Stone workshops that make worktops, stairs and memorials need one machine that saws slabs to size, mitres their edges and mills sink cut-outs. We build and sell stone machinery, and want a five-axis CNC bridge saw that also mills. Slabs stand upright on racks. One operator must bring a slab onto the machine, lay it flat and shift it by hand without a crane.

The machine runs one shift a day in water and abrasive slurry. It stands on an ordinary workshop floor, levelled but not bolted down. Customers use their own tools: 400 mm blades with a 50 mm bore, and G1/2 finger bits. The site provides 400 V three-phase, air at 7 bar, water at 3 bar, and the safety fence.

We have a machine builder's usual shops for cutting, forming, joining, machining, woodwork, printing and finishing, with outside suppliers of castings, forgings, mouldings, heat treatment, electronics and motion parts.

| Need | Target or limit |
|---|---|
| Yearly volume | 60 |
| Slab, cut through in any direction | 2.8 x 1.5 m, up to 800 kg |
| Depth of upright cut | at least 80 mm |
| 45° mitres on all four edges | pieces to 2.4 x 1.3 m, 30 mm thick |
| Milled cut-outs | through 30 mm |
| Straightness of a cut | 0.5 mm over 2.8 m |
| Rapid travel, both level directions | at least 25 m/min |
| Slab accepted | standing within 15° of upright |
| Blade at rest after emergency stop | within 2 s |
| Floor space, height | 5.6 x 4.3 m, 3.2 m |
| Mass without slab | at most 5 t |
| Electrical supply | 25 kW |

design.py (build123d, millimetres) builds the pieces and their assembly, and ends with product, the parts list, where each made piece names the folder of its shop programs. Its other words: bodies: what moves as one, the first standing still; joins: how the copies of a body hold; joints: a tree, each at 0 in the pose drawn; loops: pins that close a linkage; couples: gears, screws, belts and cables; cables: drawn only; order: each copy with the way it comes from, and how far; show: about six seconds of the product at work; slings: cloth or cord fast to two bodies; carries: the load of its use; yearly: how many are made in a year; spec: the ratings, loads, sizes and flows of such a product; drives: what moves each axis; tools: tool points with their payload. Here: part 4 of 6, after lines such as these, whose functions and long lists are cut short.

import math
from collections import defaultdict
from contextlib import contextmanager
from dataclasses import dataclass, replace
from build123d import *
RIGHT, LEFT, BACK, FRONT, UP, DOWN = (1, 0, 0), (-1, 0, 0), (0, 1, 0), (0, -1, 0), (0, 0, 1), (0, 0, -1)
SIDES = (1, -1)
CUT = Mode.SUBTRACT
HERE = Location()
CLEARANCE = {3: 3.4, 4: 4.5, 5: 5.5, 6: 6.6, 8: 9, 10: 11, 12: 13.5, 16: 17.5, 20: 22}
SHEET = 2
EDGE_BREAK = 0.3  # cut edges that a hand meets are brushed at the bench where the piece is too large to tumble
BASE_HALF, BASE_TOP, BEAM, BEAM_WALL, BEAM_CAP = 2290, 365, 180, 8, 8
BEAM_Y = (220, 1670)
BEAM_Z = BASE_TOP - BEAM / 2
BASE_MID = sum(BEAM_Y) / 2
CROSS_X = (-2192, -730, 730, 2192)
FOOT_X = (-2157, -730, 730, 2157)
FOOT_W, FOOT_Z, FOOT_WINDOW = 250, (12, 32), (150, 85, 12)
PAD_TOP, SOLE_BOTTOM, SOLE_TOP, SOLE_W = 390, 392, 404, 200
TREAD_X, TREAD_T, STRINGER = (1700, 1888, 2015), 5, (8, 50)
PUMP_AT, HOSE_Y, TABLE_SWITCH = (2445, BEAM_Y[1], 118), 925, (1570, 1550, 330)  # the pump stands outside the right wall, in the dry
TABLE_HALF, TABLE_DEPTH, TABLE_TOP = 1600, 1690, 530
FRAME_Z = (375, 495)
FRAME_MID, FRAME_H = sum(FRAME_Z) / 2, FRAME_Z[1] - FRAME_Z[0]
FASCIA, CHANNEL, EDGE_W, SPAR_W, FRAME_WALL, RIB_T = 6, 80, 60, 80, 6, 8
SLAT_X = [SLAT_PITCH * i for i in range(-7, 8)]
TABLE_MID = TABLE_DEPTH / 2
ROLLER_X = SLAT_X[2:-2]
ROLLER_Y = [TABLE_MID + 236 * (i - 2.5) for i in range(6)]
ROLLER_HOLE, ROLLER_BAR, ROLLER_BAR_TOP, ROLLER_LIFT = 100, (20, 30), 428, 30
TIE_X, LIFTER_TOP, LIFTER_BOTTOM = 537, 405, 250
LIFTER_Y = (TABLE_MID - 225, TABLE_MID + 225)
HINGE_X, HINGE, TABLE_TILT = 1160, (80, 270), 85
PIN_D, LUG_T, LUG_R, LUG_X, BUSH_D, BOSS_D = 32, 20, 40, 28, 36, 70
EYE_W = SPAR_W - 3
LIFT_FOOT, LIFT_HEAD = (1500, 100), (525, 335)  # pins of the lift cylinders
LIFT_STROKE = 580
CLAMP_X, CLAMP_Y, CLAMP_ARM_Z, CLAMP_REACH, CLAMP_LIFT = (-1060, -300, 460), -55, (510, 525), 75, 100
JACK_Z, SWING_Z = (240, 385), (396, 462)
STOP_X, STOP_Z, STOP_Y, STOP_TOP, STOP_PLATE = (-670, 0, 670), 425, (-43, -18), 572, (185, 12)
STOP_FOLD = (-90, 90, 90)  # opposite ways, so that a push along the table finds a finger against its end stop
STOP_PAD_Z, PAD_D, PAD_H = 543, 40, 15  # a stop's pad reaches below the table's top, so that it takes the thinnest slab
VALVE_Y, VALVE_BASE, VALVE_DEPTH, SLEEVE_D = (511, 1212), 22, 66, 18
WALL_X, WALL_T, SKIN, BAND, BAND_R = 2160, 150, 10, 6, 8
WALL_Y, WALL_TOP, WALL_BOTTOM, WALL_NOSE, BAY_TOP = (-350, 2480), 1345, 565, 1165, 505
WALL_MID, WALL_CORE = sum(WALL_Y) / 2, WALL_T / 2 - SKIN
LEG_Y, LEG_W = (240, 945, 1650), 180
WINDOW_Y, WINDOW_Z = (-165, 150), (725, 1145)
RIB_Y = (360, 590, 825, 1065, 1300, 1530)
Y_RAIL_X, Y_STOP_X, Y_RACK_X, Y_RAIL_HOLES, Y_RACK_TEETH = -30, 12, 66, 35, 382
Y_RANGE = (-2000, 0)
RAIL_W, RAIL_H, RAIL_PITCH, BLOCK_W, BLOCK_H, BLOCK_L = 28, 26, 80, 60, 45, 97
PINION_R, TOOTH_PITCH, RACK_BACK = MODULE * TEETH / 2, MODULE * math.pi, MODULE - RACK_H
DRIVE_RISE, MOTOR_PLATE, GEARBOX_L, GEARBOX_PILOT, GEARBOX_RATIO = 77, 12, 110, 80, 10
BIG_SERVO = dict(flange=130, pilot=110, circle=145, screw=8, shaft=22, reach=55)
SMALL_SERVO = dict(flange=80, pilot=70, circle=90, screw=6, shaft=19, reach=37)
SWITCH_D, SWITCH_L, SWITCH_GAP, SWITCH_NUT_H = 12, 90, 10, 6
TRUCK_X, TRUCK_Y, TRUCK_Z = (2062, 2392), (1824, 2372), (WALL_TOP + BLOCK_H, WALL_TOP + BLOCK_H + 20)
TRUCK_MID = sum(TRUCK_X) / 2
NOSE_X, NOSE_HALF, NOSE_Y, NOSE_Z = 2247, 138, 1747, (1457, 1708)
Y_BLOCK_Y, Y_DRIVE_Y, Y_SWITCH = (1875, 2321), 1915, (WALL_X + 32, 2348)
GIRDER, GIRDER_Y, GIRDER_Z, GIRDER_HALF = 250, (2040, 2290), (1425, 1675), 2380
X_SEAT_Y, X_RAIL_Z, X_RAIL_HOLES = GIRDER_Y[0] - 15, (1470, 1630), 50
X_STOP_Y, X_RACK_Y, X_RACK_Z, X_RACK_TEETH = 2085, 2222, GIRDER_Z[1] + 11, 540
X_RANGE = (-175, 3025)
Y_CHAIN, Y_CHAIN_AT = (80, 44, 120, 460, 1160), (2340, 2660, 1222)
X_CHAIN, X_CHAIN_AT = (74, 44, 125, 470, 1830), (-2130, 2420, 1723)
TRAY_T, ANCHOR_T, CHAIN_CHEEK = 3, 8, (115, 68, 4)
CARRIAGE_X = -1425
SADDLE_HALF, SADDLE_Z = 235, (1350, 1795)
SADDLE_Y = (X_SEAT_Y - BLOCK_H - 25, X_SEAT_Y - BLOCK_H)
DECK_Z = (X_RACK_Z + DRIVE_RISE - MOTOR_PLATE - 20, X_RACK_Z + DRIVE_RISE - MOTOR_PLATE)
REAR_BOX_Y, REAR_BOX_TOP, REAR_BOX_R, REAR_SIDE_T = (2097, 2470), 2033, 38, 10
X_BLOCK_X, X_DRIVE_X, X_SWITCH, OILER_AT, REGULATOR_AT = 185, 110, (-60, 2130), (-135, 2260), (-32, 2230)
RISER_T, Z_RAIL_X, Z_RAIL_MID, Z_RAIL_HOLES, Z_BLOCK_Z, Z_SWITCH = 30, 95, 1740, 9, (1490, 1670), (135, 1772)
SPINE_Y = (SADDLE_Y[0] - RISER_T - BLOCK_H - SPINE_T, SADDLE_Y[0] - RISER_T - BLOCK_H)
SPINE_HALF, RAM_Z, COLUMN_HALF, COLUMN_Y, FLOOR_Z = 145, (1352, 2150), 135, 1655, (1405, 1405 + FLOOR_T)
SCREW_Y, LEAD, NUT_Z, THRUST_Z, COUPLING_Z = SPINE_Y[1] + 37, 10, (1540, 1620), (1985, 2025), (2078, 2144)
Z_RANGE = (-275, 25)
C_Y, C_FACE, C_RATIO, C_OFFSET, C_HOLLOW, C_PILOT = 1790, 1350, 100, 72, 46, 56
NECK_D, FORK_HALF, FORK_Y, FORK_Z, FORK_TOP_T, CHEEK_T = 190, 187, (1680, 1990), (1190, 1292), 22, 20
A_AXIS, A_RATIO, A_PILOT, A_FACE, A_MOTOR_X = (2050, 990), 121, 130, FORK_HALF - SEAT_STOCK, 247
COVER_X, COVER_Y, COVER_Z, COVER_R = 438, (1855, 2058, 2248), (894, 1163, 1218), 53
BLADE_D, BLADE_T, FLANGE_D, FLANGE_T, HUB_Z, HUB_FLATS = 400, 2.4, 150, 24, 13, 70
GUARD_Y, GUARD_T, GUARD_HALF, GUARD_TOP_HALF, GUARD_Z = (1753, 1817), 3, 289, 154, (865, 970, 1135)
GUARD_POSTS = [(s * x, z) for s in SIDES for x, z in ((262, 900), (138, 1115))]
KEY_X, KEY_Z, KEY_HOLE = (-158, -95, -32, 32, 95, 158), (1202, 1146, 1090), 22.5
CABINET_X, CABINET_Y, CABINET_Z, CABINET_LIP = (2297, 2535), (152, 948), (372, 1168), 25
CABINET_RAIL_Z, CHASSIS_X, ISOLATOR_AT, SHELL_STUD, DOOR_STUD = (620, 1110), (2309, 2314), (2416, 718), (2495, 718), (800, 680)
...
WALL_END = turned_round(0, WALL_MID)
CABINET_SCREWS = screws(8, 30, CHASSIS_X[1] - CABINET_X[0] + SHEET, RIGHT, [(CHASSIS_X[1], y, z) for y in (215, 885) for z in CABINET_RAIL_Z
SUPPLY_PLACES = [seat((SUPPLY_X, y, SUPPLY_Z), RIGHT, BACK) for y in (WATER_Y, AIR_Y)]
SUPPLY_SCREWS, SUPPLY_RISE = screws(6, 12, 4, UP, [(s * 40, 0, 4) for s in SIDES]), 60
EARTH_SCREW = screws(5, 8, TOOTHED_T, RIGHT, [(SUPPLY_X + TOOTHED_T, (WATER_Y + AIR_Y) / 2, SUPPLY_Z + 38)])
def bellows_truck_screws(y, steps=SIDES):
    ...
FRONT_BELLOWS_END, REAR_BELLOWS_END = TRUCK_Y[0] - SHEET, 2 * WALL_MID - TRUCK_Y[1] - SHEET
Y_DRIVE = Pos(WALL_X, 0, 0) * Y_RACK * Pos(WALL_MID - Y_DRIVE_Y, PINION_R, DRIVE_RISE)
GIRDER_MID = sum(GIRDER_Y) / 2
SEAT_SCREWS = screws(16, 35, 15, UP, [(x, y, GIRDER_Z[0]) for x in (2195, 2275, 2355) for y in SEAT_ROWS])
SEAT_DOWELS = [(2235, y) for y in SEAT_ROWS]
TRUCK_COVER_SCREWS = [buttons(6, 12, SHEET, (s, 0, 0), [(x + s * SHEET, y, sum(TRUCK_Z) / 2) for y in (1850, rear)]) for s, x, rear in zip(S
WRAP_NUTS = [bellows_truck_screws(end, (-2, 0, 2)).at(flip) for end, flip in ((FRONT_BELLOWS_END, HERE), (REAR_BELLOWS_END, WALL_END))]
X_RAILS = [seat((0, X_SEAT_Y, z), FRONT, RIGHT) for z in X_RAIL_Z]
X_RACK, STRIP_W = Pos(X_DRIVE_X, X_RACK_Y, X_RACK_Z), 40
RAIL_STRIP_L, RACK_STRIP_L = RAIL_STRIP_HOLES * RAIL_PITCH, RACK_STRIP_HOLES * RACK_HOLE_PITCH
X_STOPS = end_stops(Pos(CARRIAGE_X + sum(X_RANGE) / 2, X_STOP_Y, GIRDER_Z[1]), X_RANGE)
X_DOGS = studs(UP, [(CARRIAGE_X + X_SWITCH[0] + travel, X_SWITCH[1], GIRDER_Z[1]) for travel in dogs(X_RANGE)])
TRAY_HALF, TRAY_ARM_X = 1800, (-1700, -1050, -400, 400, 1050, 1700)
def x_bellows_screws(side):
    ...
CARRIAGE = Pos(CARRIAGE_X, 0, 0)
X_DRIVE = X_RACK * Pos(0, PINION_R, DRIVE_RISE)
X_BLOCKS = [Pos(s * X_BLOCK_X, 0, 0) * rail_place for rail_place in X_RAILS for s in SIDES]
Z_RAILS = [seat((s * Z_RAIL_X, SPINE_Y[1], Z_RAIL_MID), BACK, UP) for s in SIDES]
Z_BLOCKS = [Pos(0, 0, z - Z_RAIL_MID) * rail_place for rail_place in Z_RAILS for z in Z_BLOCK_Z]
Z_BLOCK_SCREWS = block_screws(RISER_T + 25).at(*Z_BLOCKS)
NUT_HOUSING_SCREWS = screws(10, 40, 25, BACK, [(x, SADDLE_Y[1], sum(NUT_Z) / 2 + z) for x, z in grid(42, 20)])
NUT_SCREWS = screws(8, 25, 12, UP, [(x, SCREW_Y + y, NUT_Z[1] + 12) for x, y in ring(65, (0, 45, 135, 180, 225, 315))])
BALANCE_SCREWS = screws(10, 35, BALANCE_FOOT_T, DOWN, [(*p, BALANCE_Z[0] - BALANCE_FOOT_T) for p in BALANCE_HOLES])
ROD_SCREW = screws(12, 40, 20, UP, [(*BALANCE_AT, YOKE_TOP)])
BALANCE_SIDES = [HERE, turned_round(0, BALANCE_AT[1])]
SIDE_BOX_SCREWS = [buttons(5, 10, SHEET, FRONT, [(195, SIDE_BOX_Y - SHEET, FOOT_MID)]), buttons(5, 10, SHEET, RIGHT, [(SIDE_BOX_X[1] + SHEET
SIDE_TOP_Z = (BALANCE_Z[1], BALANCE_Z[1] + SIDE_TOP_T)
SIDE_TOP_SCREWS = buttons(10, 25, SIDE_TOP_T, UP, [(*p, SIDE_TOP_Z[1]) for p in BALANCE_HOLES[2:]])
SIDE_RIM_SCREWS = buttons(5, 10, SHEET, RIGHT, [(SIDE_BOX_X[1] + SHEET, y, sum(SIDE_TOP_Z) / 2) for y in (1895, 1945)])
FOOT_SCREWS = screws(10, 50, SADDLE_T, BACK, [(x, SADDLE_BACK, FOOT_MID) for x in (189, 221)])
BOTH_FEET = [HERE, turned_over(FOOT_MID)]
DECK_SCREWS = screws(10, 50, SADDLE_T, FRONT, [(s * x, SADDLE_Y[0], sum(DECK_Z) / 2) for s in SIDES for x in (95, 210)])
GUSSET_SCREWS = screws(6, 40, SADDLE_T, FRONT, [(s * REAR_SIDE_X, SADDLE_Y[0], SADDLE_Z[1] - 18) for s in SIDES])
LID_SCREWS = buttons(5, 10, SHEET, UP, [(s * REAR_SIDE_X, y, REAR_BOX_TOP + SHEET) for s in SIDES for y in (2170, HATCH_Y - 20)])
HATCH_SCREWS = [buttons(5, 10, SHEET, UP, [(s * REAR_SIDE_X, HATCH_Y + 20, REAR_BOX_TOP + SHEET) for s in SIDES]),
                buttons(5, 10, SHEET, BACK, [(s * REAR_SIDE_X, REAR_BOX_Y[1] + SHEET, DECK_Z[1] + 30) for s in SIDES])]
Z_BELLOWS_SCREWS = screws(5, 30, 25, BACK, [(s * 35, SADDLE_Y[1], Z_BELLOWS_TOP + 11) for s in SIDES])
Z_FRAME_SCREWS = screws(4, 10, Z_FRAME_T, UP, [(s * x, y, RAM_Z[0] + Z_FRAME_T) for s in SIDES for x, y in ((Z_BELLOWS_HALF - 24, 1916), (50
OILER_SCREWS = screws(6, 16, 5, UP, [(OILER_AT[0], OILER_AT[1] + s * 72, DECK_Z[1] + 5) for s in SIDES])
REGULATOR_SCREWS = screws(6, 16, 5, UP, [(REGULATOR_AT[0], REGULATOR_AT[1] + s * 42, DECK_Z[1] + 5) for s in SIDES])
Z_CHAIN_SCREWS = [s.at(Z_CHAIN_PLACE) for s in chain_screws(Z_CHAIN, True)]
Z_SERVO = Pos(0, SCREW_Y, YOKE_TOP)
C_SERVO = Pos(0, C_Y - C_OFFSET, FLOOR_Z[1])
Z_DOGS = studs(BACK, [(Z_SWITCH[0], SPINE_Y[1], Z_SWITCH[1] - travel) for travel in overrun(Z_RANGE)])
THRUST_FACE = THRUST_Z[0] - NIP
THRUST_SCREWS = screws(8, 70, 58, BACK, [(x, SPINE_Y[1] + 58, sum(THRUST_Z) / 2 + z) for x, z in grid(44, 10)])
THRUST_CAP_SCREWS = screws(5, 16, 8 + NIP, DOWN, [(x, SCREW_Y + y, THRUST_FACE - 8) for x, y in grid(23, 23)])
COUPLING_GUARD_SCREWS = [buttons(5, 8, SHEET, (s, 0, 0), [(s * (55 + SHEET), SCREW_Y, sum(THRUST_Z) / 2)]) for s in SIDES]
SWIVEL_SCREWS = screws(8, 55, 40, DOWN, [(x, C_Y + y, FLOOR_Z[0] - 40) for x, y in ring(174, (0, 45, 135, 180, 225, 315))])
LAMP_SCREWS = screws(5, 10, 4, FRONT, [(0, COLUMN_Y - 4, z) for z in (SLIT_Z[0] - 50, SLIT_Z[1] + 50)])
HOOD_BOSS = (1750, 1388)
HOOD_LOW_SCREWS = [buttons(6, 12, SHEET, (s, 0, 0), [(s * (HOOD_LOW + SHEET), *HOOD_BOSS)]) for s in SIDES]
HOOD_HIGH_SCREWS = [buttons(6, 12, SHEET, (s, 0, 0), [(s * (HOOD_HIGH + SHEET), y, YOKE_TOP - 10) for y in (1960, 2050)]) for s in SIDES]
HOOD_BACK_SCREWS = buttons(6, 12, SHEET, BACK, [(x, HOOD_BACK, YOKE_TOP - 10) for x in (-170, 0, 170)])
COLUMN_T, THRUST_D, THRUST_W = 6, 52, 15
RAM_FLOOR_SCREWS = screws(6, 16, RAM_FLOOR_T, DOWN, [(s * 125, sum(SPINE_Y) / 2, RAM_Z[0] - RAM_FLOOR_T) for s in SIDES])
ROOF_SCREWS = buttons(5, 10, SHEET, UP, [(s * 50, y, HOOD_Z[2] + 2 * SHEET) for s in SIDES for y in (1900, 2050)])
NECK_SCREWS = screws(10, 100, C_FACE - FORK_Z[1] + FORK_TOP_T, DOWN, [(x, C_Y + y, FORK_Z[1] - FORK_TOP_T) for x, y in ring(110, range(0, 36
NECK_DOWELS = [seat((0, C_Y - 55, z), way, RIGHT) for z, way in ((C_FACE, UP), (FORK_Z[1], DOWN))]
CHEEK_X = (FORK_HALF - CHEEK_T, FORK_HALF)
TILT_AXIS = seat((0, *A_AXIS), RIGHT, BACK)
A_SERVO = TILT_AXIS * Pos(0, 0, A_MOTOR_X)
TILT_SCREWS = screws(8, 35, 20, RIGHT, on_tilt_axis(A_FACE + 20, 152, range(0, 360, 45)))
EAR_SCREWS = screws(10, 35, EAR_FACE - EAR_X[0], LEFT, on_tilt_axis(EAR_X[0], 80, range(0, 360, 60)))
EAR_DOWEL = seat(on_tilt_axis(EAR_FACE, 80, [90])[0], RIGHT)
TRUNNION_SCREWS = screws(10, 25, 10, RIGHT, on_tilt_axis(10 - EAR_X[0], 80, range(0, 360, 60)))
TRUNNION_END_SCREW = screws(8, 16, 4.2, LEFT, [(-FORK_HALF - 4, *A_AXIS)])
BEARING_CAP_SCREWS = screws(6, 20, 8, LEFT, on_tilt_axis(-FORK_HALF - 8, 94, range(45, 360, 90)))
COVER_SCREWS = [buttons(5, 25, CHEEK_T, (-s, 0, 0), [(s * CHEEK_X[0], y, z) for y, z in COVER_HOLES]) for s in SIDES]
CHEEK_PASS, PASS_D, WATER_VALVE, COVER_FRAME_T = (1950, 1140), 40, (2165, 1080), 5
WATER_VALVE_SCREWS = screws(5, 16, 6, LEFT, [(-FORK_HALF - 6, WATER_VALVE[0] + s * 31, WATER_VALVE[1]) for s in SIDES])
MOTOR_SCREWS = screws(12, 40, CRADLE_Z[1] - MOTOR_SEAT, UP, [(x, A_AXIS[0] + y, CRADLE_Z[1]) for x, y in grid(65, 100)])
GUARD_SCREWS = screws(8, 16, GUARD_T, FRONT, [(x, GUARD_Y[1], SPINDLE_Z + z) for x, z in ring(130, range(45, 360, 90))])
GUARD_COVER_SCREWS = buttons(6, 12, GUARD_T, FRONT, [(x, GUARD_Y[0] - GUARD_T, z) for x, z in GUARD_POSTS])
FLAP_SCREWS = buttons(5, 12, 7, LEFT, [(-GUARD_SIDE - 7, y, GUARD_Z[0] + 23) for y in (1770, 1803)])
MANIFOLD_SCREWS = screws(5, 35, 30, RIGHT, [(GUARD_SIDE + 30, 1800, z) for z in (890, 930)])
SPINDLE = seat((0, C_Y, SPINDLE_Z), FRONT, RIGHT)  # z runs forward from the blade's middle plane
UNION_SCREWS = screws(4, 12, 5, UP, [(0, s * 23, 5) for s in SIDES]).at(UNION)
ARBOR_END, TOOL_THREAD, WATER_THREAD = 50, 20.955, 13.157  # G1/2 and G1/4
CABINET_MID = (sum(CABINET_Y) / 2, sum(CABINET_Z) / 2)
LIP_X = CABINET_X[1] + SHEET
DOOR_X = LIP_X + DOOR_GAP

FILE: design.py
EARTH_STUDS = [seat((SHELL_STUD[0], CABINET_Y[1] + SHEET, SHELL_STUD[1]), FRONT), seat((DOOR_X + SHEET, *DOOR_STUD), LEFT)]
DOOR_SCREWS = buttons(5, 10, SHEET + DOOR_GAP, RIGHT, [(DOOR_X + SHEET, y, CABINET_MID[1] + z) for y in (CABINET_Y[0] + 15, CABINET_Y[1] - 15) for z in (-340, 0, 340)])
FAN_SCREWS = screws(4, 12, 8, BACK, [(x, CABINET_Y[1] + SHEET + 8, z) for x, z in grid(88, 88)])
FAN_PLACES = [Pos(FAN_X, 0, z) for z in FAN_Z]
BOARD_PLACE = seat((CHASSIS_X[0] + BOARD_RISE, *BOARD_AT), RIGHT, BACK)
BOARD_SCREWS = screws(3, 6, BOARD_T, UP, [(x, y, BOARD_T) for x, y in BOARD_HOLES])


def device_places(name):
    return [seat((CHASSIS_X[1], y, z), RIGHT, BACK) for y, z in DEVICES[name][3]]


def device_screws(name):
    grip = 4 + TOOTHED_T * (name == "Earth bar")
    return screws(5, 10, grip, UP, [(0, s * (DEVICES[name][1] / 2 + 11), grip) for s in SIDES])


def make_device(name):
    """A panel-mounted unit with two fixing ears and three raised blocks on its face."""
    w, h, d, _ = DEVICES[name]
    with BuildPart() as part:
        block(about(0, w), about(0, h + 40), (0, 4))
        pad(oblong(about(0, w), about(0, h), 3), UP, (4, d - 10))
        for y in (-h / 3, 0, h / 3):
            block(about(0, w - 20), about(y, h / 5), (d - 10, d))
        cleared(device_screws(name))
    return part.part


def make_cabinet_shell(edge=EDGE_BREAK):
    (back, front), (near, far) = CABINET_X, CABINET_Y
    with BuildPart() as part:
        pad(band(SHEET, SHEET, (front, near + CABINET_LIP), (front, near), (back, near), (back, far), (front, far), (front, far - CABINET_LIP)), UP, CABINET_Z)
        pad(discs(KEY_HOLE, CABINET_STOP, MAIN_SWITCH, *PILOT_LAMPS), BACK, (near - SHEET, near), CUT)
        pad(discs(GLAND_D + 0.5, *REAR_GLANDS.values()), BACK, (far, far + SHEET), CUT)
        pad(discs(FAN_HOLE, *[(FAN_X, z) for z in FAN_Z]), BACK, (far, far + SHEET), CUT)
        pad(discs(KEY_HOLE, ISOLATOR_AT), BACK, (far, far + SHEET), CUT)
        holes(5, (-SHEET, 0), EARTH_STUDS[:1])
        cleared(CABINET_SCREWS)
        clinched(DOOR_SCREWS, FAN_SCREWS.at(*FAN_PLACES))
        break_edges(part, SHEET, edge)
    return part.part


def cabinet_end(z, lip):
    """A plate with a lip that lies between the shell's."""
    (back, front), (near, far), bend = CABINET_X, CABINET_Y, CABINET_LIP + 0.5
    line = [(back - SHEET, z), (front, z), (front, z + lip)]
    pad(band(SHEET, SHEET, *(line if lip < 0 else line[::-1])), BACK, (near + bend, far - bend))
    span = (z, z - math.copysign(SHEET, lip))
    block((back - SHEET, front - 6), (near - SHEET, far + SHEET), span)
    for y in ((near - SHEET, near + bend - 3), (far - bend + 3, far + SHEET)):
        block((front - 6, front + SHEET), y, span)
    return span


def make_cabinet_roof(edge=EDGE_BREAK):
    with BuildPart() as part:
        span = cabinet_end(CABINET_Z[1], -CABINET_LIP)
        pad(discs(KEY_HOLE, BEACON_AT), UP, span, CUT)
        break_edges(part, SHEET, edge, shortest=10 * SHEET)
    return part.part


def make_cabinet_floor(edge=EDGE_BREAK):
    with BuildPart() as part:
        span = cabinet_end(CABINET_Z[0], CABINET_LIP)
        pad(discs(GLAND_D + 0.5, *FLOOR_GLANDS.values()), UP, span, CUT)
        break_edges(part, SHEET, edge, shortest=10 * SHEET)
    return part.part


def make_door_gasket():
    """Closed-cell foam, drawn as cut; the door squeezes it by 30%, down to the spacers."""
    span = (LIP_X, LIP_X + GASKET_T)
    with BuildPart() as part:
        pad(oblong(about(CABINET_MID[0], 790), about(CABINET_MID[1], 790), 5), RIGHT, span)
        pad(oblong(about(CABINET_MID[0], 744), about(CABINET_MID[1], 744), 5), RIGHT, span, CUT)
        holes(SPACER_D + 0.4, (0, DOOR_SCREWS.grip), DOOR_SCREWS.seats)
    return part.part


def make_door_spacer():
    with BuildPart() as part:
        spin((5.3, 0), (SPACER_D, 0), (SPACER_D, DOOR_GAP), (5.3, DOOR_GAP))
    return part.part


def make_earth_stud():
    """Self-clinching, M5 x 12."""
    with BuildPart() as part:
        pad(discs(5), UP, (0, 12))
    return part.part


def make_toothed_washer():
    """DIN 6798 A, pressed flat."""
    with BuildPart() as part:
        spin((5.3, 0), (10, 0), (10, TOOTHED_T), (5.3, TOOTHED_T))
    return part.part


def make_isolator():
    """It goes in from behind, as the console's keys do."""
    with BuildPart() as part:
        spin((0, -6), (28, -6), (28, -SHEET), (22, -SHEET), (22, 6), (0, 6))
        pad(oblong(about(0, 60), about(0, 76), 4), UP, (-102, -6))
    return part.part


def make_isolator_handle():
    with BuildPart() as part:
        pad(oblong(about(0, 66), about(0, 66), 6), UP, (0, 12))
        pad(slots(62, 14, [(0, 0)], 90), UP, (12, 34))
        pad(discs(22), UP, (0, 8), CUT)
    return part.part


def make_cabinet_door(edge=EDGE_BREAK):
    """Screwed on in place of hinges and locks."""
    (a, b), (c, d), x = about(CABINET_MID[0], 804), about(CABINET_MID[1], 804), DOOR_X
    corners = [(a, c), (b, c), (b, d), (a, d)]
    rims = [[(x, *p), (x, *q), (x - 15, *q), (x - 15, *p)] for p, q in zip(corners, corners[1:] + corners[:1])]
    with BuildPart() as part:
        folded(SHEET, (x - 5, *CABINET_MID), [(x, *p) for p in corners], *rims)
        holes(CLEARANCE[5], (0, SHEET), DOOR_SCREWS.seats)
        holes(5, (-SHEET, 0), EARTH_STUDS[1:])
        break_edges(part, SHEET, edge, shortest=4 * SHEET)
    return part.part


def make_chassis():
    with BuildPart() as part:
        pad(oblong(about(CABINET_MID[0], 720), about(CABINET_MID[1], 740), 5), RIGHT, CHASSIS_X)
        cleared(CABINET_SCREWS)
        tapped(*[device_screws(name).at(*device_places(name)) for name in DEVICES], through=CHASSIS_X[1] - CHASSIS_X[0])
        holes(4.2, (0, BOARD_RISE + BOARD_T), BOARD_SCREWS.at(BOARD_PLACE).seats)
    return part.part


def make_chassis_spacer():
    length = CHASSIS_X[0] - CABINET_X[0]
    with BuildPart() as part:
        spin((9, 0), (19, 0), (20, 0.5), (20, length - 0.5), (19, length), (9, length))
    return part.part


def make_standoff():
    with BuildPart() as part:
        spin((3, 0), (4.2, 0), (4.2, BOARD_RISE), (3, BOARD_RISE))
    return part.part


def make_relay_board():
    with BuildPart() as part:
        pad(oblong(about(0, BOARD[0]), about(0, BOARD[1])), UP, (0, BOARD_T))
        pad(discs(3.2, *BOARD_HOLES), UP, (0, BOARD_T), CUT)
    return part.part


def make_filter_fan():
    face = CABINET_Y[1] + SHEET
    with BuildPart() as part:
        pad(oblong(about(0, 204), about(0, 204), 6), BACK, (face, face + 8))
        pad(discs(FAN_HOLE - 2), BACK, (face - 36, face))
        for z in range(-66, 67, 11):
            pad(slots(round(2 * math.sqrt(80 ** 2 - z ** 2)), 8, [(0, z)]), BACK, (face - 36, face + 8), CUT)
        cleared(FAN_SCREWS)
    return part.part


def make_gland(name):
    """With its seal, which the cap squeezes round each lead."""
    with BuildPart() as part:
        spin((0, -12), (GLAND_D, -12), (GLAND_D, 0), (44, 0), (44, 24), (36, 34), (0, 34))
        pad(hexagon(46), UP, (0, 8))
        pad(discs(32), UP, (-12, 14), CUT)
        for d, u, v in INSERTS[name].values():
            pad(discs(d, (u, -v)), UP, (14, 34), CUT)
    return part.part


# ---------------------------------------------------------------- order of assembly

X, Y, Z = Vector(RIGHT), Vector(BACK), Vector(UP)


class Build:
    """Each copy's place and body, the joins, and the steps in which the copies go on. Moves lead from a copy's place outward."""

    def __init__(self):
        self.places, self.bodies, self.joins, self.steps = defaultdict(list), defaultdict(list, frame=[]), [], []
        self.body, self.frame, self.groups, self.screws = "frame", HERE, [], {}

    @contextmanager
    def on(self, body=None, frame=HERE):
        before = self.body, self.frame
        self.body, self.frame = body or self.body, self.frame * frame
        yield
        self.body, self.frame = before

    @contextmanager
    def aside(self, name, *moves):
        self.groups.append(name)
        name, outer, self.steps = f"{name} {self.groups.count(name)}", self.steps, []
        yield
        self.steps = outer + [{"group": name, "steps": self.steps}]
        self.step([f"@{name}"], *moves)

    def copy(self, piece, place=HERE, body=None):
        self.places[piece].append(self.frame * place)
        name = f"{piece}-{len(self.places[piece])}"
        self.bodies[body or self.body].append(name)
        return name

    def step(self, names, *moves):
        moves = [(self.frame * Pos(m)).position - self.frame.position for m in moves]
        way = {"path": [list(m) for m in moves]} if moves[1:] else {"from": list(moves[0].normalized()), "travel": moves[0].length} if moves else {}
        self.steps.append({"put": list(names), **way})
        return names

    def join(self, how, name, *others):
        self.joins += [[name, other, how] for other in others]

    def put(self, piece, places, *moves, **joins):
        """One copy, or a list of them, each joined to the copies named: weld=[...], press=[...]."""
        several = isinstance(places, list)
        names = self.step([self.copy(piece, p) for p in (places if several else [places])], *moves)
        for name in names:
            for how, others in joins.items():
                self.join(how, name, *([others] if isinstance(others, str) else others))
        return names if several else names[0]

    def fit(self, *patterns, singly=False, then=()):
        for s in patterns:
            piece, ways = f"{s.kind} M{s.d}x{s.length}", defaultdict(list)
            self.screws[piece] = s
            for p in s.seats:
                ways[tuple(round(v, 6) for v in Plane(p).z_dir)].append(self.copy(piece, p))
            for way, names in ways.items():
                for lot in ([[name] for name in names] if singly else [names]):
                    self.step(lot, Vector(way) * (s.length + 2), *then)


build = Build()
on, aside, copy, step, join, put, fit = build.on, build.aside, build.copy, build.step, build.join, build.put, build.fit
JOINTS, COUPLES, LOOPS, DRIVES = [], [], [], []
CLAMPS, STOPS = ([f"{kind} {k}" for k in (1, 2, 3)] for kind in ("clamp", "stop"))
SLINGS = []


def joint(name, kind, parent, place, **more):
    """A joint about, or along, the z axis of a place; the body that it moves has its name."""
    place = build.frame * place
    JOINTS.append({"name": name, "type": kind, "on": parent, "moves": name, "at": list(place.position), "axis": list(Plane(place).z_dir), **more})


def drive(name, by, rated, peak, speed, **more):
    DRIVES.append({"joint": name, "by": list(by), "rated": rated, "peak": peak, "speed": speed, **more})


def couple(follows, driver, ratio, between, **more):
    COUPLES.append({"follows": follows, "drive": driver, "ratio": ratio, "between": list(between), **more})


def clinch(sheet, *patterns, wall=SHEET):
    for s in patterns:
        put(f"Clinch nut M{s.d}", [p * Pos(0, 0, -s.grip - wall) * Rot(180, 0, 0) for p in s.seats], -8 * Plane(s.seats[0]).z_dir, press=sheet)


def toothed(pattern):
    put("Toothed washer", [p * Pos(0, 0, -TOOTHED_T) for p in pattern.seats], 20 * Plane(pattern.seats[0]).z_dir)


def limit_switch(place, nut, side=1):
    """Its lock nut stands that far from its face, and comes on over its tail (1) or its face (-1)."""
    with on(frame=place):
        put("Limit switch", HERE, 110 * Z)
        put("Switch nut", Pos(0, 0, nut), side * SWITCH_L * Z)


def position_switches(places):
    for place in places:
        with on(frame=place):
            put("Position switch", HERE, 20 * Z)
            fit(SENSOR_SCREW)


def stop_blocks(places):
    for place in places:
        with on(frame=place):
            put("Stop block", HERE, 50 * Z)
            fit(STOP_BLOCK_SCREWS)
            put("Buffer", BUFFER_SEAT, -20 * X)


def keyed_shaft(shaft, hub):
    join("press", shaft, hub)


def along_x(values):
    return [Pos(x, 0, 0) for x in values]


def along_y(values):
    return [Pos(0, y, 0) for y in values]


def either(side, left):
    return HERE if side > 0 else left


def build_base():
    with aside("base"):
        front = put("Base beam", HERE)
        crosses = put("Cross beam", along_x(CROSS_X), 200 * Y, weld=front)
        rear = put("Base beam", turned_round(0, BASE_MID), 200 * Y, weld=crosses)
        caps = []
        for beam, y in zip((front, rear), BEAM_Y):
            for s in SIDES:
                caps.append(put("Beam cap", Pos(s * (BASE_HALF - BEAM_CAP / 2), y, BEAM_Z), s * 50 * X, weld=beam))
            for x in FOOT_X:
                put("Foot plate", Pos(x, y, 0), -50 * Z, weld=put("Foot", Pos(x, y, 0), -200 * Z, weld=beam))
        cheeks = along_x(s * HINGE_X + k * (SPAR_W + LUG_T) / 2 for s in SIDES for k in SIDES)
        put("Hinge cheek", cheeks, -100 * Y, weld=front)
        put("Cylinder cheek", cheeks, -100 * Y, weld=rear)
        put("Rest pad", [Pos(s * HINGE_X, TABLE_DEPTH - 50, 0) for s in SIDES], 50 * Z, weld=rear)
        put("Switch plate", HERE, -50 * Y, weld=rear)
        put("Pump shelf", HERE, 100 * X, weld=caps[2])
        for s, cross in zip(SIDES, (crosses[-1], crosses[0])):
            for place, beam in zip(leg_places(s), (front, None, rear)):
                put("End pad" if beam else "Middle pad", place, 50 * Z, weld=[cross, beam] if beam else cross)
        put("Levelling foot", [Pos(x, y, 0) for x in FOOT_X for y in BEAM_Y], -80 * Z)
    for y, out in zip(BEAM_Y, (-Y, Y)):
        put("Lock nut", [Pos(x, y, FOOT_Z[1]) for x in FOOT_X], 50 * Z, 200 * out)
    limit_switch(seat((*TABLE_SWITCH[:2], FRAME_Z[0] - 2), DOWN), FRAME_Z[0] + 8 - TABLE_SWITCH[2])
    put("Power pack", HERE, 300 * Z)
    fit(PUMP_SCREWS)
    for place in (HERE, turned_round(0, BASE_MID)):
        with on(frame=place), aside("tread", 100 * Z):
            put("Stringer", along_x((TREAD_X[0] + STRINGER[0] / 2, TREAD_X[1] - STRINGER[0] / 2)), -60 * Z, weld=put("Tread", HERE))
        fit(TREAD_SCREWS.at(place))


def leg_places(side):
    return [Pos(side * WALL_X, y, 0) * either(side, Rot(0, 0, 180)) for y in LEG_Y]


def pin(side, centre):
    with on(frame=seat((side * (HINGE_X - SPAR_W / 2 - LUG_T), *centre), side * X, UP)):
        put("Pin", HERE, -130 * Z)
        fit(PIN_SCREWS)
        put("Grease nipple", seat((0, 0, -PIN_HEAD), DOWN), -20 * Z)


def weld_table():
    channel = put("Front channel", HERE)
    put("Channel rib", along_x(s * x for s in SIDES for x in (HINGE_X - LUG_X, HINGE_X + LUG_X, TABLE_HALF - RIB_T / 2)), -100 * Y, weld=channel)
    places = [Pos(x, CHANNEL_BACK - FRAME_WALL - EYE_W / 2, 0) * STOP_AXIS for x in STOP_X]
    bosses = list(zip(put("Hinge boss", places, -100 * Y, weld=channel), places))
    put("Stop plate", along_x(STOP_X), -50 * Z, weld=[channel, put("Fascia", HERE, -50 * Y, weld=[channel, *[boss for boss, _ in bosses]])])
    middle = put("Middle tube", HERE, 200 * Z)
    hangers = put("Lifter tube", along_y(y - TABLE_MID for y in LIFTER_Y), 200 * Z)
    frame = []
    for s in SIDES:
        flip = either(s, turned_over(FRAME_MID))
        spar = put("Spar", flip, 200 * Z, weld=[channel, middle, *hangers])
        outer = put("Outer tube", either(s, turned_round(0, TABLE_MID)), 200 * Z, weld=spar)
        frame += [spar, put("Side tube", flip, 200 * Z, weld=[channel, outer])]
        put("Tube sleeve", list(VALVE_BOLTS.at(*along_y(VALVE_Y)).at(flip).seats), s * 80 * X, weld=frame[-1])
        for y, hanger in zip(LIFTER_Y, hangers):
            put("Lifter plate", Pos(s * TIE_X, y, 0), -50 * Z, weld=hanger)
        put("Rod cheek", along_x(s * HINGE_X + k * (SPAR_W + LUG_T) / 2 for k in SIDES), -200 * Z, weld=spar)
        put("Tube cap", Pos(s * (TABLE_HALF - EDGE_W / 2), 0, 0), 50 * Y, weld=frame[-1])
        place = seat((s * HINGE_X, *HINGE), RIGHT)
        bosses.append((put("Hinge boss", place, -100 * Z), place))
        for k in SIDES:
            put("Hinge lug", Pos(s * HINGE_X + k * LUG_X, 0, 0), k * 100 * X, weld=[channel, spar, bosses[-1][0]])
    put("Rear tube", HERE, 200 * Y, weld=frame)
    for boss, place in bosses:  # once the frame is welded and painted
        for end in (place, place * Rot(180, 0, 0)):
            put("Hinge bush", end * Pos(0, 0, -EYE_W / 2), -45 * Plane(end).z_dir, press=boss)


def build_rollers():
    lifters = []
    for place in LIFTER_PLACES:
        with on(frame=place), aside("lifter", -200 * Z):
            lifters.append(step([copy("Lifter body"), copy("Lifter rod", body="rollers")]))
            position_switches(LIFTER_SENSORS if place is LIFTER_PLACES[1] else ())
        fit(LIFTER_SCREWS.at(place))
    with on("rollers"):
        with aside("roller frame", -300 * Z):
            ties = put("Roller tie", along_x(s * TIE_X for s in SIDES))
            put("Roller bar", along_y(ROLLER_Y), 100 * Z, weld=ties)
            for tie, s in zip(ties, SIDES):
                put("Tie seat", [Pos(s * TIE_X, y, 0) for y in LIFTER_Y], 200 * Z, weld=tie)
            put("Castor", [Pos(x, y, ROLLER_BAR_TOP) for x in ROLLER_X for y in ROLLER_Y], 20 * Z)
        fit(TIE_SCREWS.at(*LIFTER_PLACES))
    joint("rollers", "slide", "table", LIFTER_PLACES[0] * Pos(0, 0, LIFTER_BOTTOM), range=[0, ROLLER_LIFT])
    drive("rollers", lifters[0], 20000, 20000, 30)  # all four cylinders at 0.7 MPa; one is named


def build_clamp(name):
    lift = f"{name} lift"
    put("Clamp bracket", HERE, -100 * Y)
    fit(BRACKET_SCREWS)
    with aside("jack", -100 * Y):
        jack = step([copy("Jack body"), copy("Jack rod", body=lift)])
        position_switches(JACK_SENSORS)
    fit(JACK_SCREWS)
    with on(lift):
        swing = step([copy("Clamp body"), copy("Clamp rod", body=name)], 100 * Z)
        fit(CLAMP_SCREWS)
    with on(name):
        with aside("clamp arm", 60 * Z):
            put("Clamp arm", HERE)
            put("Slab pad", seat((-CLAMP_REACH, CLAMP_Y, CLAMP_ARM_Z[0]), DOWN), -20 * Z)
        fit(CLAMP_ARM_SCREW)
    joint(lift, "slide", "table", Pos(0, CLAMP_Y, JACK_Z[1]), range=[0, CLAMP_LIFT])
    joint(name, "hinge", lift, Pos(0, CLAMP_Y, SWING_Z[1]), range=[-90, 0], after={lift: CLAMP_LIFT})
    drive(lift, jack, 420, 420, 100)
    drive(name, swing, 2, 2, 180)


def build_stop(name, fold):
    with on(name, STOP_AXIS):
        put("Stop shaft", HERE, -120 * Z)
        put("Stop disc", HERE, 30 * Z)
        fit(DISC_SCREWS)
    actuator = step([copy("Swing body"), copy("Swing shaft", STOP_AXIS, name)], 30 * Y)
    fit(SWING_SCREWS)
    position_switches(SWING_SENSORS)
    with on(name):
        with aside("stop finger", -50 * Y):
            put("Stop finger", HERE)
            put("Slab pad", seat((0, STOP_Y[1], STOP_PAD_Z), BACK), 20 * Y)
        fit(FINGER_SCREWS.at(STOP_AXIS))
    joint(name, "hinge", "table", STOP_AXIS, range=sorted((0, fold)), after={"rollers": ROLLER_LIFT})  # the rollers first take the slab off the pads
    drive(name, actuator, 7, 7, 180)


def build_table():
    cylinders = []
    for s, name in zip(SIDES, ("right", "left")):
        barrel, rod = f"{name} lift barrel", f"{name} lift rod"
        foot, head = Vector(s * HINGE_X, *LIFT_FOOT), Vector(s * HINGE_X, *LIFT_HEAD)
        place = seat(foot, head - foot, RIGHT)
        cylinders.append(step([copy("Lift barrel", place, barrel), copy("Lift rod", place, rod)], 400 * Z))
        pin(s, LIFT_FOOT)
        joint(barrel, "hinge", "frame", seat(foot, RIGHT), range=[-16, 1])
        joint(rod, "slide", barrel, place, range=[0, LIFT_STROKE])
        LOOPS.append({"between": [rod, "table"], "at": list(head), "axis": list(RIGHT)})
    with on("table"), aside("table", 500 * Z):
        weld_table()
        for s in SIDES:
            for place in along_y(VALVE_Y):
                with on(frame=either(s, turned_over(FRAME_MID)) * place):
                    put("Valve block", HERE, -100 * X)
                    fit(VALVE_BOLTS)
        for name, place, fold in zip(STOPS, along_x(STOP_X), STOP_FOLD):
            with on(frame=place):
                build_stop(name, fold)
        build_rollers()
        for name, place in zip(CLAMPS, along_x(CLAMP_X)):
            with on(frame=place):
                build_clamp(name)
        put("Slab angle", ANGLE_PLACES, -60 * Y)
        fit(ANGLE_SCREWS.at(*ANGLE_PLACES))
        put("Roller slat", along_x(ROLLER_X), 100 * Z)
        put("Plain slat", along_x(x for x in SLAT_X if x not in ROLLER_X), 100 * Z)
        fit(ALL_SLAT_SCREWS)
    for s in SIDES:
        pin(s, HINGE)
        with on("table"):
            pin(s, LIFT_HEAD)
    joint("table", "hinge", "frame", seat((0, *HINGE), RIGHT), range=[0, TABLE_TILT], after={name: 0 for name in (*STOPS, "rollers", "Y", "Z", "C", "A")})
    drive("table", cylinders[0], 16000, 16000, 2, brake=True)  # both cylinders; the brake is their load-holding valves


def chain_anchor(place, sizes, end):
    """Where a chain's upper (1) or lower (-1) run ends."""
    return place * Pos(-sizes[3 if end > 0 else 4], end * sizes[2], 0)


def weld_wall(side):
    mid = Pos(0, sum(WINDOW_Y) / 2, sum(WINDOW_Z) / 2)
    skin = (WALL_T - SKIN) / 2
    with on(frame=Pos(side * WALL_X, 0, 0)):
        inner = put("Wall skin", Pos(-side * skin, 0, 0))
        core = put("Wall rib", along_y(RIB_Y), side * 200 * X, weld=inner)
        for piece, place in (("Front band", HERE), ("Bay band", HERE), ("Bay band", Pos(0, LEG_Y[1] - LEG_Y[0], 0)), ("Rear band", HERE), ("Corner liner", HERE), ("Slope liner", HERE),
                             ("Window liner", HERE), ("Window liner", mid * Rot(180, 0, 0) * mid.inverse())):
            core.append(put(piece, place, side * 200 * X, weld=inner))
        outer = put("Wall skin", Pos(side * skin, 0, 0), side * 100 * X, weld=core)
        put("Top bar", either(side, WALL_END), 100 * Z, weld=[inner, outer])
    for k, place in enumerate(leg_places(side)):
        with on(frame=place):
            sole = put("Middle sole" if k == 1 else "End sole", HERE, -50 * Z, weld=[inner, outer])
            put("Outer gusset", HERE, 100 * X, weld=[sole, outer])
            if k != 1:
                put("Curved gusset", along_y((-80, 80)), -200 * X, weld=[sole, inner])
    if side > 0:
        put("Cabinet rail", [Pos(0, 0, z - CABINET_RAIL_Z[0]) for z in CABINET_RAIL_Z], 100 * X, weld=outer)
        put("Chain anchor", chain_anchor(Y_CHAIN_PLACE, Y_CHAIN, -1), 100 * Z, weld=put("Y tray", HERE, 200 * X, weld=outer))
        put("Supply pad", HERE, 50 * X, weld=outer)
        put("Arm pad", HERE, -50 * Y, weld=[inner, outer])


def build_wall(side):
    for k, place in enumerate(leg_places(side)):
        put("Middle shim" if k == 1 else "End shim", place, 50 * Z)
    with aside("wall", 500 * Z):
        weld_wall(side)
    for k, place in enumerate(leg_places(side)):
        with on(frame=place):
            fit(MIDDLE_BOLTS if k == 1 else END_BOLTS, singly=True)
            if k != 1:
                put("Dowel", Pos(*DOWEL_AT, SOLE_TOP - 30), 40 * Z, press=f"End pad-{(side < 0) * 2 + k // 2 + 1}")
    with on(frame=Pos(side * WALL_X, 0, 0) * either(side, WALL_END)):
        put("Y rail", Y_RAIL, 50 * Z)
        fit(rail_screws(Y_RAIL_HOLES).at(Y_RAIL))
        rack = put("Y rack", Y_RACK, 50 * Z)
        fit(rack_screws(rack_holes(Y_RACK_TEETH)).at(Y_RACK))
        stop_blocks(Y_STOPS)
    with on("Y"):
        for place in y_blocks(side):
            put("Ball block", place, 800 * Y)
    with on(frame=Pos(side * WALL_X, 0, 0)):
        fit(studs(UP, [(side * p.position.X, p.position.Y, WALL_TOP) for p in Y_DOGS.seats]))
    if side > 0:
        for piece, place in zip(("Water inlet", "Air unit"), SUPPLY_PLACES):
            put(piece, place, 50 * X)
        toothed(EARTH_SCREW)
        fit(SUPPLY_SCREWS.at(*SUPPLY_PLACES), EARTH_SCREW)
    return rack


def y_blocks(side):
    return [Pos(side * (WALL_X + Y_RAIL_X), y, WALL_TOP) * Rot(0, 0, 90) for y in Y_BLOCK_Y]


def servo(kind, size, place, rotor, travel):
    parts = step([copy(f"{kind} servo", place), copy(f"{kind} rotor", place, rotor)], travel * Plane(place).z_dir)
    fit(servo_screws(size).at(place), singly=kind == "Tilt")
    return parts


def rack_drive(name, axis, rack, frame, run, sense, sockets):
    """Its pinion stands run along the rack from the gap in the middle; sense: whether the axis runs with the rack's x; sockets: the motor's turn."""
    pinion, rotor = f"{name} pinion", f"{name} rotor"
    phase = Rot(0, 0, -math.degrees(run / PINION_R))
    with on(frame=frame * Pos(run, PINION_R, DRIVE_RISE)):
        with aside("rack drive", 400 * Z):
            _, output, sun = step([copy("Gearbox case"), copy("Gearbox output", phase, pinion), copy("Gearbox input", Rot(0, 0, sockets), rotor)])
            put("Motor plate", HERE, -100 * Z)
            fit(GEARBOX_SCREWS)
            with on(pinion):
                wheel = put("Pinion", phase, -60 * Z, press=output)
            motor = servo("Travel", BIG_SERVO, Pos(0, 0, GEARBOX_L) * Rot(0, 0, sockets), rotor, 80)
            keyed_shaft(motor[1], sun)
        fit(MESH_SCREWS)
        joint(pinion, "hinge", axis, HERE)
        joint(rotor, "hinge", axis, Pos(0, 0, GEARBOX_L))
    couple(pinion, axis, -sense * math.degrees(1 / PINION_R), (wheel, rack))
    couple(rotor, pinion, GEARBOX_RATIO, (sun, output), unit=True)
    return motor

def build_bridge(racks):
    SLINGS.append([put("Y chain", Y_CHAIN_PLACE, 400 * Z), "frame", "Y"])
    fit(chain_screws(Y_CHAIN)[1].at(Y_CHAIN_PLACE))
    with on("Y"):
        plates = []
        for s in SIDES:
            with aside("truck", 200 * Z):
                plate = put("Truck plate", either(s, turned_over(sum(TRUCK_Z) / 2)))
                plates.append(plate)
                put("Striker", Pos(s * (WALL_X + Y_STOP_X), WALL_MID - sum(Y_RANGE) / 2, TRUCK_Z[0]) * Rot(0, 0, 90), -50 * Z, weld=plate)
                put("Pinion guard", Pos(s * Y_DRIVE.position.X, Y_DRIVE_Y, TRUCK_Z[0]) * either(s, Rot(0, 0, 180)), -50 * Z, weld=plate)
                if s > 0:
                    put("Chain anchor", chain_anchor(Y_CHAIN_PLACE, Y_CHAIN, 1), -100 * Z, weld=plate)
            limit_switch(Pos(s * Y_SWITCH[0], Y_SWITCH[1], WALL_TOP + SWITCH_GAP), TRUCK_Z[1] - WALL_TOP - SWITCH_GAP)
        fit(block_screws(20).at(*y_blocks(1), *y_blocks(-1)), chain_screws(Y_CHAIN)[0].at(Y_CHAIN_PLACE))
        with aside("girder", 400 * Z):
            girder = put("Girder", HERE)
            for s in SIDES:
                put("Girder rib", Pos(s * (GIRDER_HALF - 15), GIRDER_MID, sum(GIRDER_Z) / 2), s * 50 * X, weld=girder)
                put("Girder seat", either(s, turned_round(0, GIRDER_MID)), -50 * Z, weld=girder)
            for s in SIDES:
                put("Rail strip", [Pos(s * RAIL_STRIP_L / 2, 0, 0) * place for place in X_RAILS], -50 * Y, weld=girder)
            for k in (-1, 0, 1):
                put("Rack strip", Pos(k * RACK_STRIP_L, 0, 0) * X_RACK, 50 * Z, weld=girder)
            arms = put("Tray arm", along_x(TRAY_ARM_X), 200 * Y, weld=girder)
            put("Chain anchor", chain_anchor(X_CHAIN_PLACE, X_CHAIN, -1), 100 * Z, weld=put("X tray", HERE, 100 * Z, weld=arms[:3]))
            put("Cable tray", HERE, 100 * Z, weld=arms[3:])
        fit(SEAT_SCREWS.at(HERE, turned_round(0, GIRDER_MID)))
        for s, plate in zip(SIDES, plates):
            put("Dowel", [Pos(s * x, y, GIRDER_Z[0] - 30) for x, y in SEAT_DOWELS], 40 * Z, press=plate)
        put("X rail", X_RAILS, -50 * Y)
        fit(rail_screws(X_RAIL_HOLES).at(*X_RAILS))
        rack = put("X rack", X_RACK, 50 * Z)
        fit(rack_screws(rack_holes(X_RACK_TEETH)).at(X_RACK), X_DOGS)
        with on("X", CARRIAGE):
            for place in X_BLOCKS:
                put("Ball block", place, -(CARRIAGE_X + place.position.X + RAIL_PITCH * X_RAIL_HOLES / 2 + BLOCK_L / 2) * X, -100 * Y)
        stop_blocks(X_STOPS)
        motors = [rack_drive(f"{name} Y", "Y", y_rack, Pos(s * WALL_X, 0, 0) * either(s, WALL_END) * Y_RACK, s * (WALL_MID - Y_DRIVE_Y), -s, -90)
                  for s, name, y_rack in zip(SIDES, ("right", "left"), racks)]
        for s in SIDES:
            with aside("truck cover", 500 * Z):
                with on(frame=Pos(s * TRUCK_MID, 0, 0)):
                    wrap = put("Truck wrap", HERE)
                    clinch(wrap, *WRAP_NUTS)
                clinch(put("Truck inner side", Pos(s * (TRUCK_X[0] - SHEET / 2), 0, 0), -s * 50 * X, weld=wrap), x_bellows_screws(s)[s > 0])
                put("Truck outer side", Pos(s * (TRUCK_X[1] + SHEET / 2), 0, 0), s * 50 * X, weld=wrap)
                put("Truck nose", Pos(s * NOSE_X, 0, 0), -100 * Y, weld=wrap)
            fit(*[pattern.at(either(s, turned_over(sum(TRUCK_Z) / 2))) for pattern in TRUCK_COVER_SCREWS])
    joint("Y", "slide", "frame", seat(y_blocks(1)[0].position, BACK), range=list(Y_RANGE))
    drive("Y", motors[0], 5000, 14000, 500)  # both motors, which the controller keeps in step; one is named
    return rack


def bearing(kind, place, way, inner_body):
    return step([copy(f"{kind} outer", place), copy(f"{kind} inner", place, inner_body)], way)


def build_ram():
    axis = Pos(0, SCREW_Y, 0)
    with aside("ram"):
        spine = put("Spine", HERE)
        floor = put("Column floor", HERE, -200 * Y, weld=spine)
        column = put("Column", HERE, -300 * Y, weld=[spine, floor])
        put("Yoke", HERE, 50 * Z, weld=[spine, column])
        for s in SIDES:
            put("Hood boss", seat((s * COLUMN_HALF, *HOOD_BOSS), s * X), s * 50 * X, weld=column)
    put("Z rail", Z_RAILS, 100 * Y)
    fit(rail_screws(Z_RAIL_HOLES).at(*Z_RAILS), Z_DOGS)
    with aside("ball screw", 200 * Y):
        put("Thrust housing", HERE)
        for k in (1, 0):
            bearing("Thrust", axis * Pos(0, 0, THRUST_FACE + k * THRUST_W), -60 * Z, "Z screw")
        put("Thrust cap", HERE, -30 * Z)
        fit(THRUST_CAP_SCREWS)
        with aside("ball nut", -200 * Z):
            spindle, nut = step([copy("Ball screw", body="Z screw"), copy("Ball nut", body="X")])
            with on("X"):
                put("Nut housing", HERE, -150 * Z)
                fit(NUT_SCREWS)
        with on("Z screw"):
            put("Shaft nut", axis * Pos(0, 0, THRUST_FACE + 2 * THRUST_W), 120 * Z)
            coupling = put("Coupling", axis, 50 * Z)
            keyed_shaft(spindle, coupling)
    fit(THRUST_SCREWS)
    motor = servo("Lift", BIG_SERVO, Z_SERVO, "Z screw", 80)
    keyed_shaft(motor[1], coupling)
    put("Coupling guard", HERE, 100 * Y)
    fit(*COUPLING_GUARD_SCREWS)
    joint("Z", "slide", "X", Pos(Z_RAIL_X, SPINE_Y[1], Z_BLOCK_Z[0]), range=list(Z_RANGE))
    joint("Z screw", "hinge", "Z", Z_SERVO)
    couple("Z screw", "Z", 360 / LEAD, (spindle, nut), unit=True)
    drive("Z", motor, 4700, 13000, 250, brake=True)
    _, output, crank = step([copy("Swivel case"), copy("Swivel output", body="C"), copy("Swivel input", C_SERVO, "C rotor")], -100 * Z)
    fit(SWIVEL_SCREWS)
    motor = servo("Swivel", SMALL_SERVO, C_SERVO, "C rotor", 800)
    joint("C", "hinge", "Z", Pos(0, C_Y, C_FACE), range=[-360, 360])
    joint("C rotor", "hinge", "Z", C_SERVO)
    couple("C rotor", "C", -C_RATIO, (crank, output), unit=True)
    drive("C", motor, 255, 720, 60)
    put("Status lamp", HERE, -50 * Y)
    fit(LAMP_SCREWS)


def build_carriage(rack):
    with aside("slide", -8 * Y, 900 * Z):
        with on("Z"):
            build_ram()
        for place in sorted(Z_BLOCKS, key=lambda p: -p.position.Z):
            put("Ball block", place, -400 * Z)
        put("Riser", along_x((0, -2 * Z_RAIL_X)), 50 * Y)
        with aside("saddle", 200 * Y):
            put("Saddle", HERE)
            with aside("deck", 50 * Y):
                deck = put("Deck", HERE)
                _, left = put("Rear box side", along_x((0, REAR_SIDE_T - 2 * SADDLE_HALF)), 100 * Z, weld=deck)
                put("Chain cheek", along_y(about(X_CHAIN_AT[1], X_CHAIN[0] + 2 + CHAIN_CHEEK[2])), -50 * X, weld=left)
                put("Striker", Pos(0, X_STOP_Y, DECK_Z[0]), -50 * Z, weld=deck)
                put("Pinion guard", Pos(X_DRIVE_X, X_DRIVE.position.Y, DECK_Z[0]) * Rot(0, 0, 90), -50 * Z, weld=deck)
            fit(DECK_SCREWS, GUSSET_SCREWS)
            face = SPINE_Y[1] + SWITCH_GAP
            limit_switch(seat((Z_SWITCH[0], face, Z_SWITCH[1]), BACK), SADDLE_Y[0] - SWITCH_NUT_H - face, -1)
        fit(Z_BLOCK_SCREWS, NUT_HOUSING_SCREWS)
        with aside("ram floor", -200 * Z):
            with on("Z"):
                put("Ram floor", HERE)
            SLINGS.append([put("Z bellows", HERE, 50 * Z), "X", "Z"])
            with on("Z"):
                fit(Z_FRAME_SCREWS)
        fit(Z_BELLOWS_SCREWS)
        with on("Z"):
            fit(RAM_FLOOR_SCREWS)
    fit(block_screws(25).at(*X_BLOCKS))
    with on("Y", CARRIAGE.inverse()):
        SLINGS.append([put("X chain", X_CHAIN_PLACE, 25 * Z, -2200 * X), "Y", "X"])
        fit(chain_screws(X_CHAIN)[1].at(X_CHAIN_PLACE))
    fit(chain_screws(X_CHAIN)[0].at(CARRIAGE.inverse() * X_CHAIN_PLACE))
    limit_switch(Pos(*X_SWITCH, GIRDER_Z[1] + SWITCH_GAP), DECK_Z[1] - GIRDER_Z[1] - SWITCH_GAP)
    motor = rack_drive("X", "X", rack, CARRIAGE.inverse() * X_RACK, CARRIAGE_X, 1, 90)
    joint("X", "slide", "Y", seat(X_BLOCKS[0].position, RIGHT), range=list(X_RANGE))
    drive("X", motor, 2500, 7000, 500)
    put("Oiler", HERE, 300 * Z)
    put("Balance regulator", HERE, 300 * Z)
    fit(OILER_SCREWS, REGULATOR_SCREWS)
    for s, piece in zip(SIDES, ("Right bellows", "Left bellows")):
        with on("Y", CARRIAGE.inverse()):
            SLINGS.append([put(piece, HERE, 8 * Z, -400 * Y), "Y", "X"])
            for body, pattern in zip(("X", "Y")[::s], x_bellows_screws(s)):
                with on(body):
                    fit(pattern)
    put("Balance foot", BOTH_FEET, -50 * Y)
    fit(FOOT_SCREWS.at(*BOTH_FEET))
    for place in BALANCE_SIDES:
        step([copy("Balance barrel", place), copy("Balance rod", place, "Z")], -400 * Y)
        fit(BALANCE_SCREWS.at(place))
        with on("Z"):
            fit(ROD_SCREW.at(place))


def cover_carriage():
    with on("Z"):
        with aside("hood", -500 * Y):
            lower = put("Lower hood", HERE)
            put("Hood chin", HERE, -50 * Z, weld=lower)
            upper = put("Upper hood", HERE, 100 * Z, weld=lower)
            for piece in ("Right shoulder", "Left shoulder"):
                put(piece, HERE, 300 * Y, weld=upper)
            clinch(put("Hood roof", HERE, 50 * Z, weld=upper), Z_CHAIN_SCREWS[0], ROOF_SCREWS)
        fit(*HOOD_LOW_SCREWS, *HOOD_HIGH_SCREWS)
        put("Hood back", HERE, 50 * Y)
        put("Roof strip", HERE, 50 * Z)
        fit(HOOD_BACK_SCREWS, ROOF_SCREWS)
    for s, piece in zip(SIDES, ("Right side box", "Left side box")):
        flip = either(s, turned_over(sum(SIDE_TOP_Z) / 2))
        put("Side box top", flip, -300 * Y)
        fit(SIDE_TOP_SCREWS.at(BALANCE_SIDES[s < 0]))
        put(piece, HERE, -300 * Y)
        fit(*[pattern.at(BOTH_FEET[s < 0]) for pattern in SIDE_BOX_SCREWS], SIDE_RIM_SCREWS.at(flip))
    with aside("lid", 400 * Z):
        clinch(put("Rear box lid", HERE), Z_CHAIN_SCREWS[1])
    put("Rear box hatch", HERE, 100 * Y)
    fit(LID_SCREWS, *HATCH_SCREWS)
    SLINGS.append([put("Z chain", Z_CHAIN_PLACE, 100 * Z), "X", "Z"])
    fit(Z_CHAIN_SCREWS[1])
    with on("Z"):
        fit(Z_CHAIN_SCREWS[0])


def build_spindle():
    motor = step([copy("Saw motor"), copy("Saw shaft", SPINDLE, "spindle")], -250 * Z)
    put("Rotary union", HERE, 40 * Y)
    fit(MOTOR_SCREWS, UNION_SCREWS)
    with aside("guard", -150 * Y):
        back = put("Guard back", HERE)
        clinch(put("Guard rim", HERE, 200 * Z, weld=back), FLAP_SCREWS, MANIFOLD_SCREWS, wall=GUARD_T)
        put("Guard post", [seat((x, GUARD_Y[1], z), FRONT) for x, z in GUARD_POSTS], -80 * Y, weld=back)
    fit(GUARD_SCREWS)
    with on("spindle", SPINDLE):
        put("Blade flange", Pos(0, 0, -BLADE_T / 2) * Rot(180, 0, 0), 100 * Z)
        put("Blade", HERE, 100 * Z)
        put("Blade flange", Pos(0, 0, BLADE_T / 2), 100 * Z)
        put("Blade nut", Pos(0, 0, BLADE_T / 2 + FLANGE_T), 40 * Z)
        put("Finger bit", Pos(0, 0, ARBOR_END), 30 * Z)
    put("Guard cover", HERE, -100 * Y)
    fit(GUARD_COVER_SCREWS)
    put("Splash flap", HERE, -30 * X)
    put("Flap strip", HERE, -30 * X)
    put("Manifold", HERE, 50 * X)
    fit(FLAP_SCREWS, MANIFOLD_SCREWS)
    put("Front nozzle", HERE, -30 * Y)
    put("Edge nozzle", HERE, -30 * Z)
    joint("spindle", "hinge", "A", SPINDLE)
    drive("spindle", motor, 35, 70, 18000)


def build_head():
    with aside("fork", -400 * Z):
        with aside("fork weldment"):
            top = put("Fork top", HERE)
            cheeks = [put(piece, HERE, -50 * Z, weld=top) for piece in ("Drive cheek", "Bearing cheek")]
            put("Fork front", HERE, -50 * Y, weld=[top, *cheeks])
        for s, cheek in zip(SIDES, cheeks):
            put("Cheek bush", seat((s * CHEEK_X[0], *CHEEK_PASS), -s * X), -s * 30 * X, press=cheek)
        with aside("neck", 30 * Z):
            neck = put("Neck", HERE)
            for s, place in zip(SIDES, NECK_DOWELS):
                put("Diamond pin", place, s * 30 * Z, press=neck)
    fit(NECK_SCREWS)
    _, output, crank = step([copy("Tilt case"), copy("Tilt output", body="A"), copy("Tilt input", A_SERVO, "A rotor")], 100 * X)
    fit(TILT_SCREWS, singly=True)
    motor = servo("Tilt", SMALL_SERVO, A_SERVO, "A rotor", 60)
    with on("A"):
        with aside("cradle", -6 * X, 400 * Y):
            plate = put("Cradle plate", HERE)
            ears = [put(piece, HERE, -50 * Z, weld=plate) for piece in ("Drive ear", "Bearing ear")]
        put("Head dowel", EAR_DOWEL, -40 * X, press=ears[0])
        fit(EAR_SCREWS)
        put("Trunnion", HERE, 70 * X)
        fit(TRUNNION_SCREWS)
    bearing("Tilt", TILT_AXIS * Pos(0, 0, -FORK_HALF), -40 * X, "A")
    with on("A"):
        put("End washer", TILT_AXIS * Pos(0, 0, -FORK_HALF - 4), -20 * X)
        fit(TRUNNION_END_SCREW)
    put("Bearing cap", HERE, -40 * X)
    put("Water valve", HERE, -40 * X)
    fit(BEARING_CAP_SCREWS, WATER_VALVE_SCREWS, singly=True)
    for s, piece, pattern in zip(SIDES, ("Right cover shell", "Left cover shell"), COVER_SCREWS):
        with aside("head cover", (270 if s > 0 else -110) * X, 600 * Y):
            shell, flip = put(piece, HERE), either(s, Rot(0, 0, 180))
            put("Cover front", Pos(0, COVER_Y[0] - SHEET / 2, 0) * flip, -50 * Y, weld=shell)
            riser = put("Cover step", Pos(0, COVER_Y[1] + SHEET / 2, 0) * flip, 50 * Y, weld=shell)
            put("Cover back", Pos(s * (FORK_HALF + COVER_X - 1.4) / 2, 0, 0), 250 * Y, weld=[shell, riser])
            put("Cover frame", Pos(s * (FORK_HALF + COVER_FRAME_T / 2), 0, 0), -s * 30 * X, weld=shell)
        fit(pattern)
    joint("A", "hinge", "C", TILT_AXIS, range=[0, 90])
    joint("A rotor", "hinge", "C", A_SERVO)
    couple("A rotor", "A", -A_RATIO, (crank, output), unit=True)
    drive("A", motor, 310, 880, 60, brake=True)
    with on("A"):
        build_spindle()


def cover_walls():
    for s in SIDES:
        for flip, piece, end, cap, face in ((HERE, "Front bellows", FRONT_BELLOWS_END, "Front cap", HERE), (WALL_END, "Rear bellows", REAR_BELLOWS_END, "Rear cap", REAR_CAP)):
            with on(frame=Pos(s * WALL_X, 0, 0) * flip):
                SLINGS.append([put(piece, HERE, (WALL_Y[0] - end - 20) * Y), "frame", "Y"])
                put(cap, HERE, -60 * Y)
                fit(*CAP_SCREWS, BELLOWS_CAP_SCREWS.at(face))
                with on("Y"):
                    fit(bellows_truck_screws(end))


def panel_mount(piece, place, wall):
    with on(frame=place):
        put(piece, HERE, 50 * Z)
        if piece in INSERTS:
            put("Gland nut", Pos(0, 0, -wall) * Rot(180, 0, 0), -40 * Z)
        else:
            put("Bezel ring", Pos(0, 0, -wall) * Rot(180, 0, 0), -45 * Z)


def earth_stud(place, sheet):
    with on(frame=place):
        put("Earth stud", HERE, -20 * Z, press=sheet)
        put("Toothed washer", Pos(0, 0, SHEET), 20 * Z)
        put("Earth nut", Pos(0, 0, SHEET + TOOTHED_T), 20 * Z)
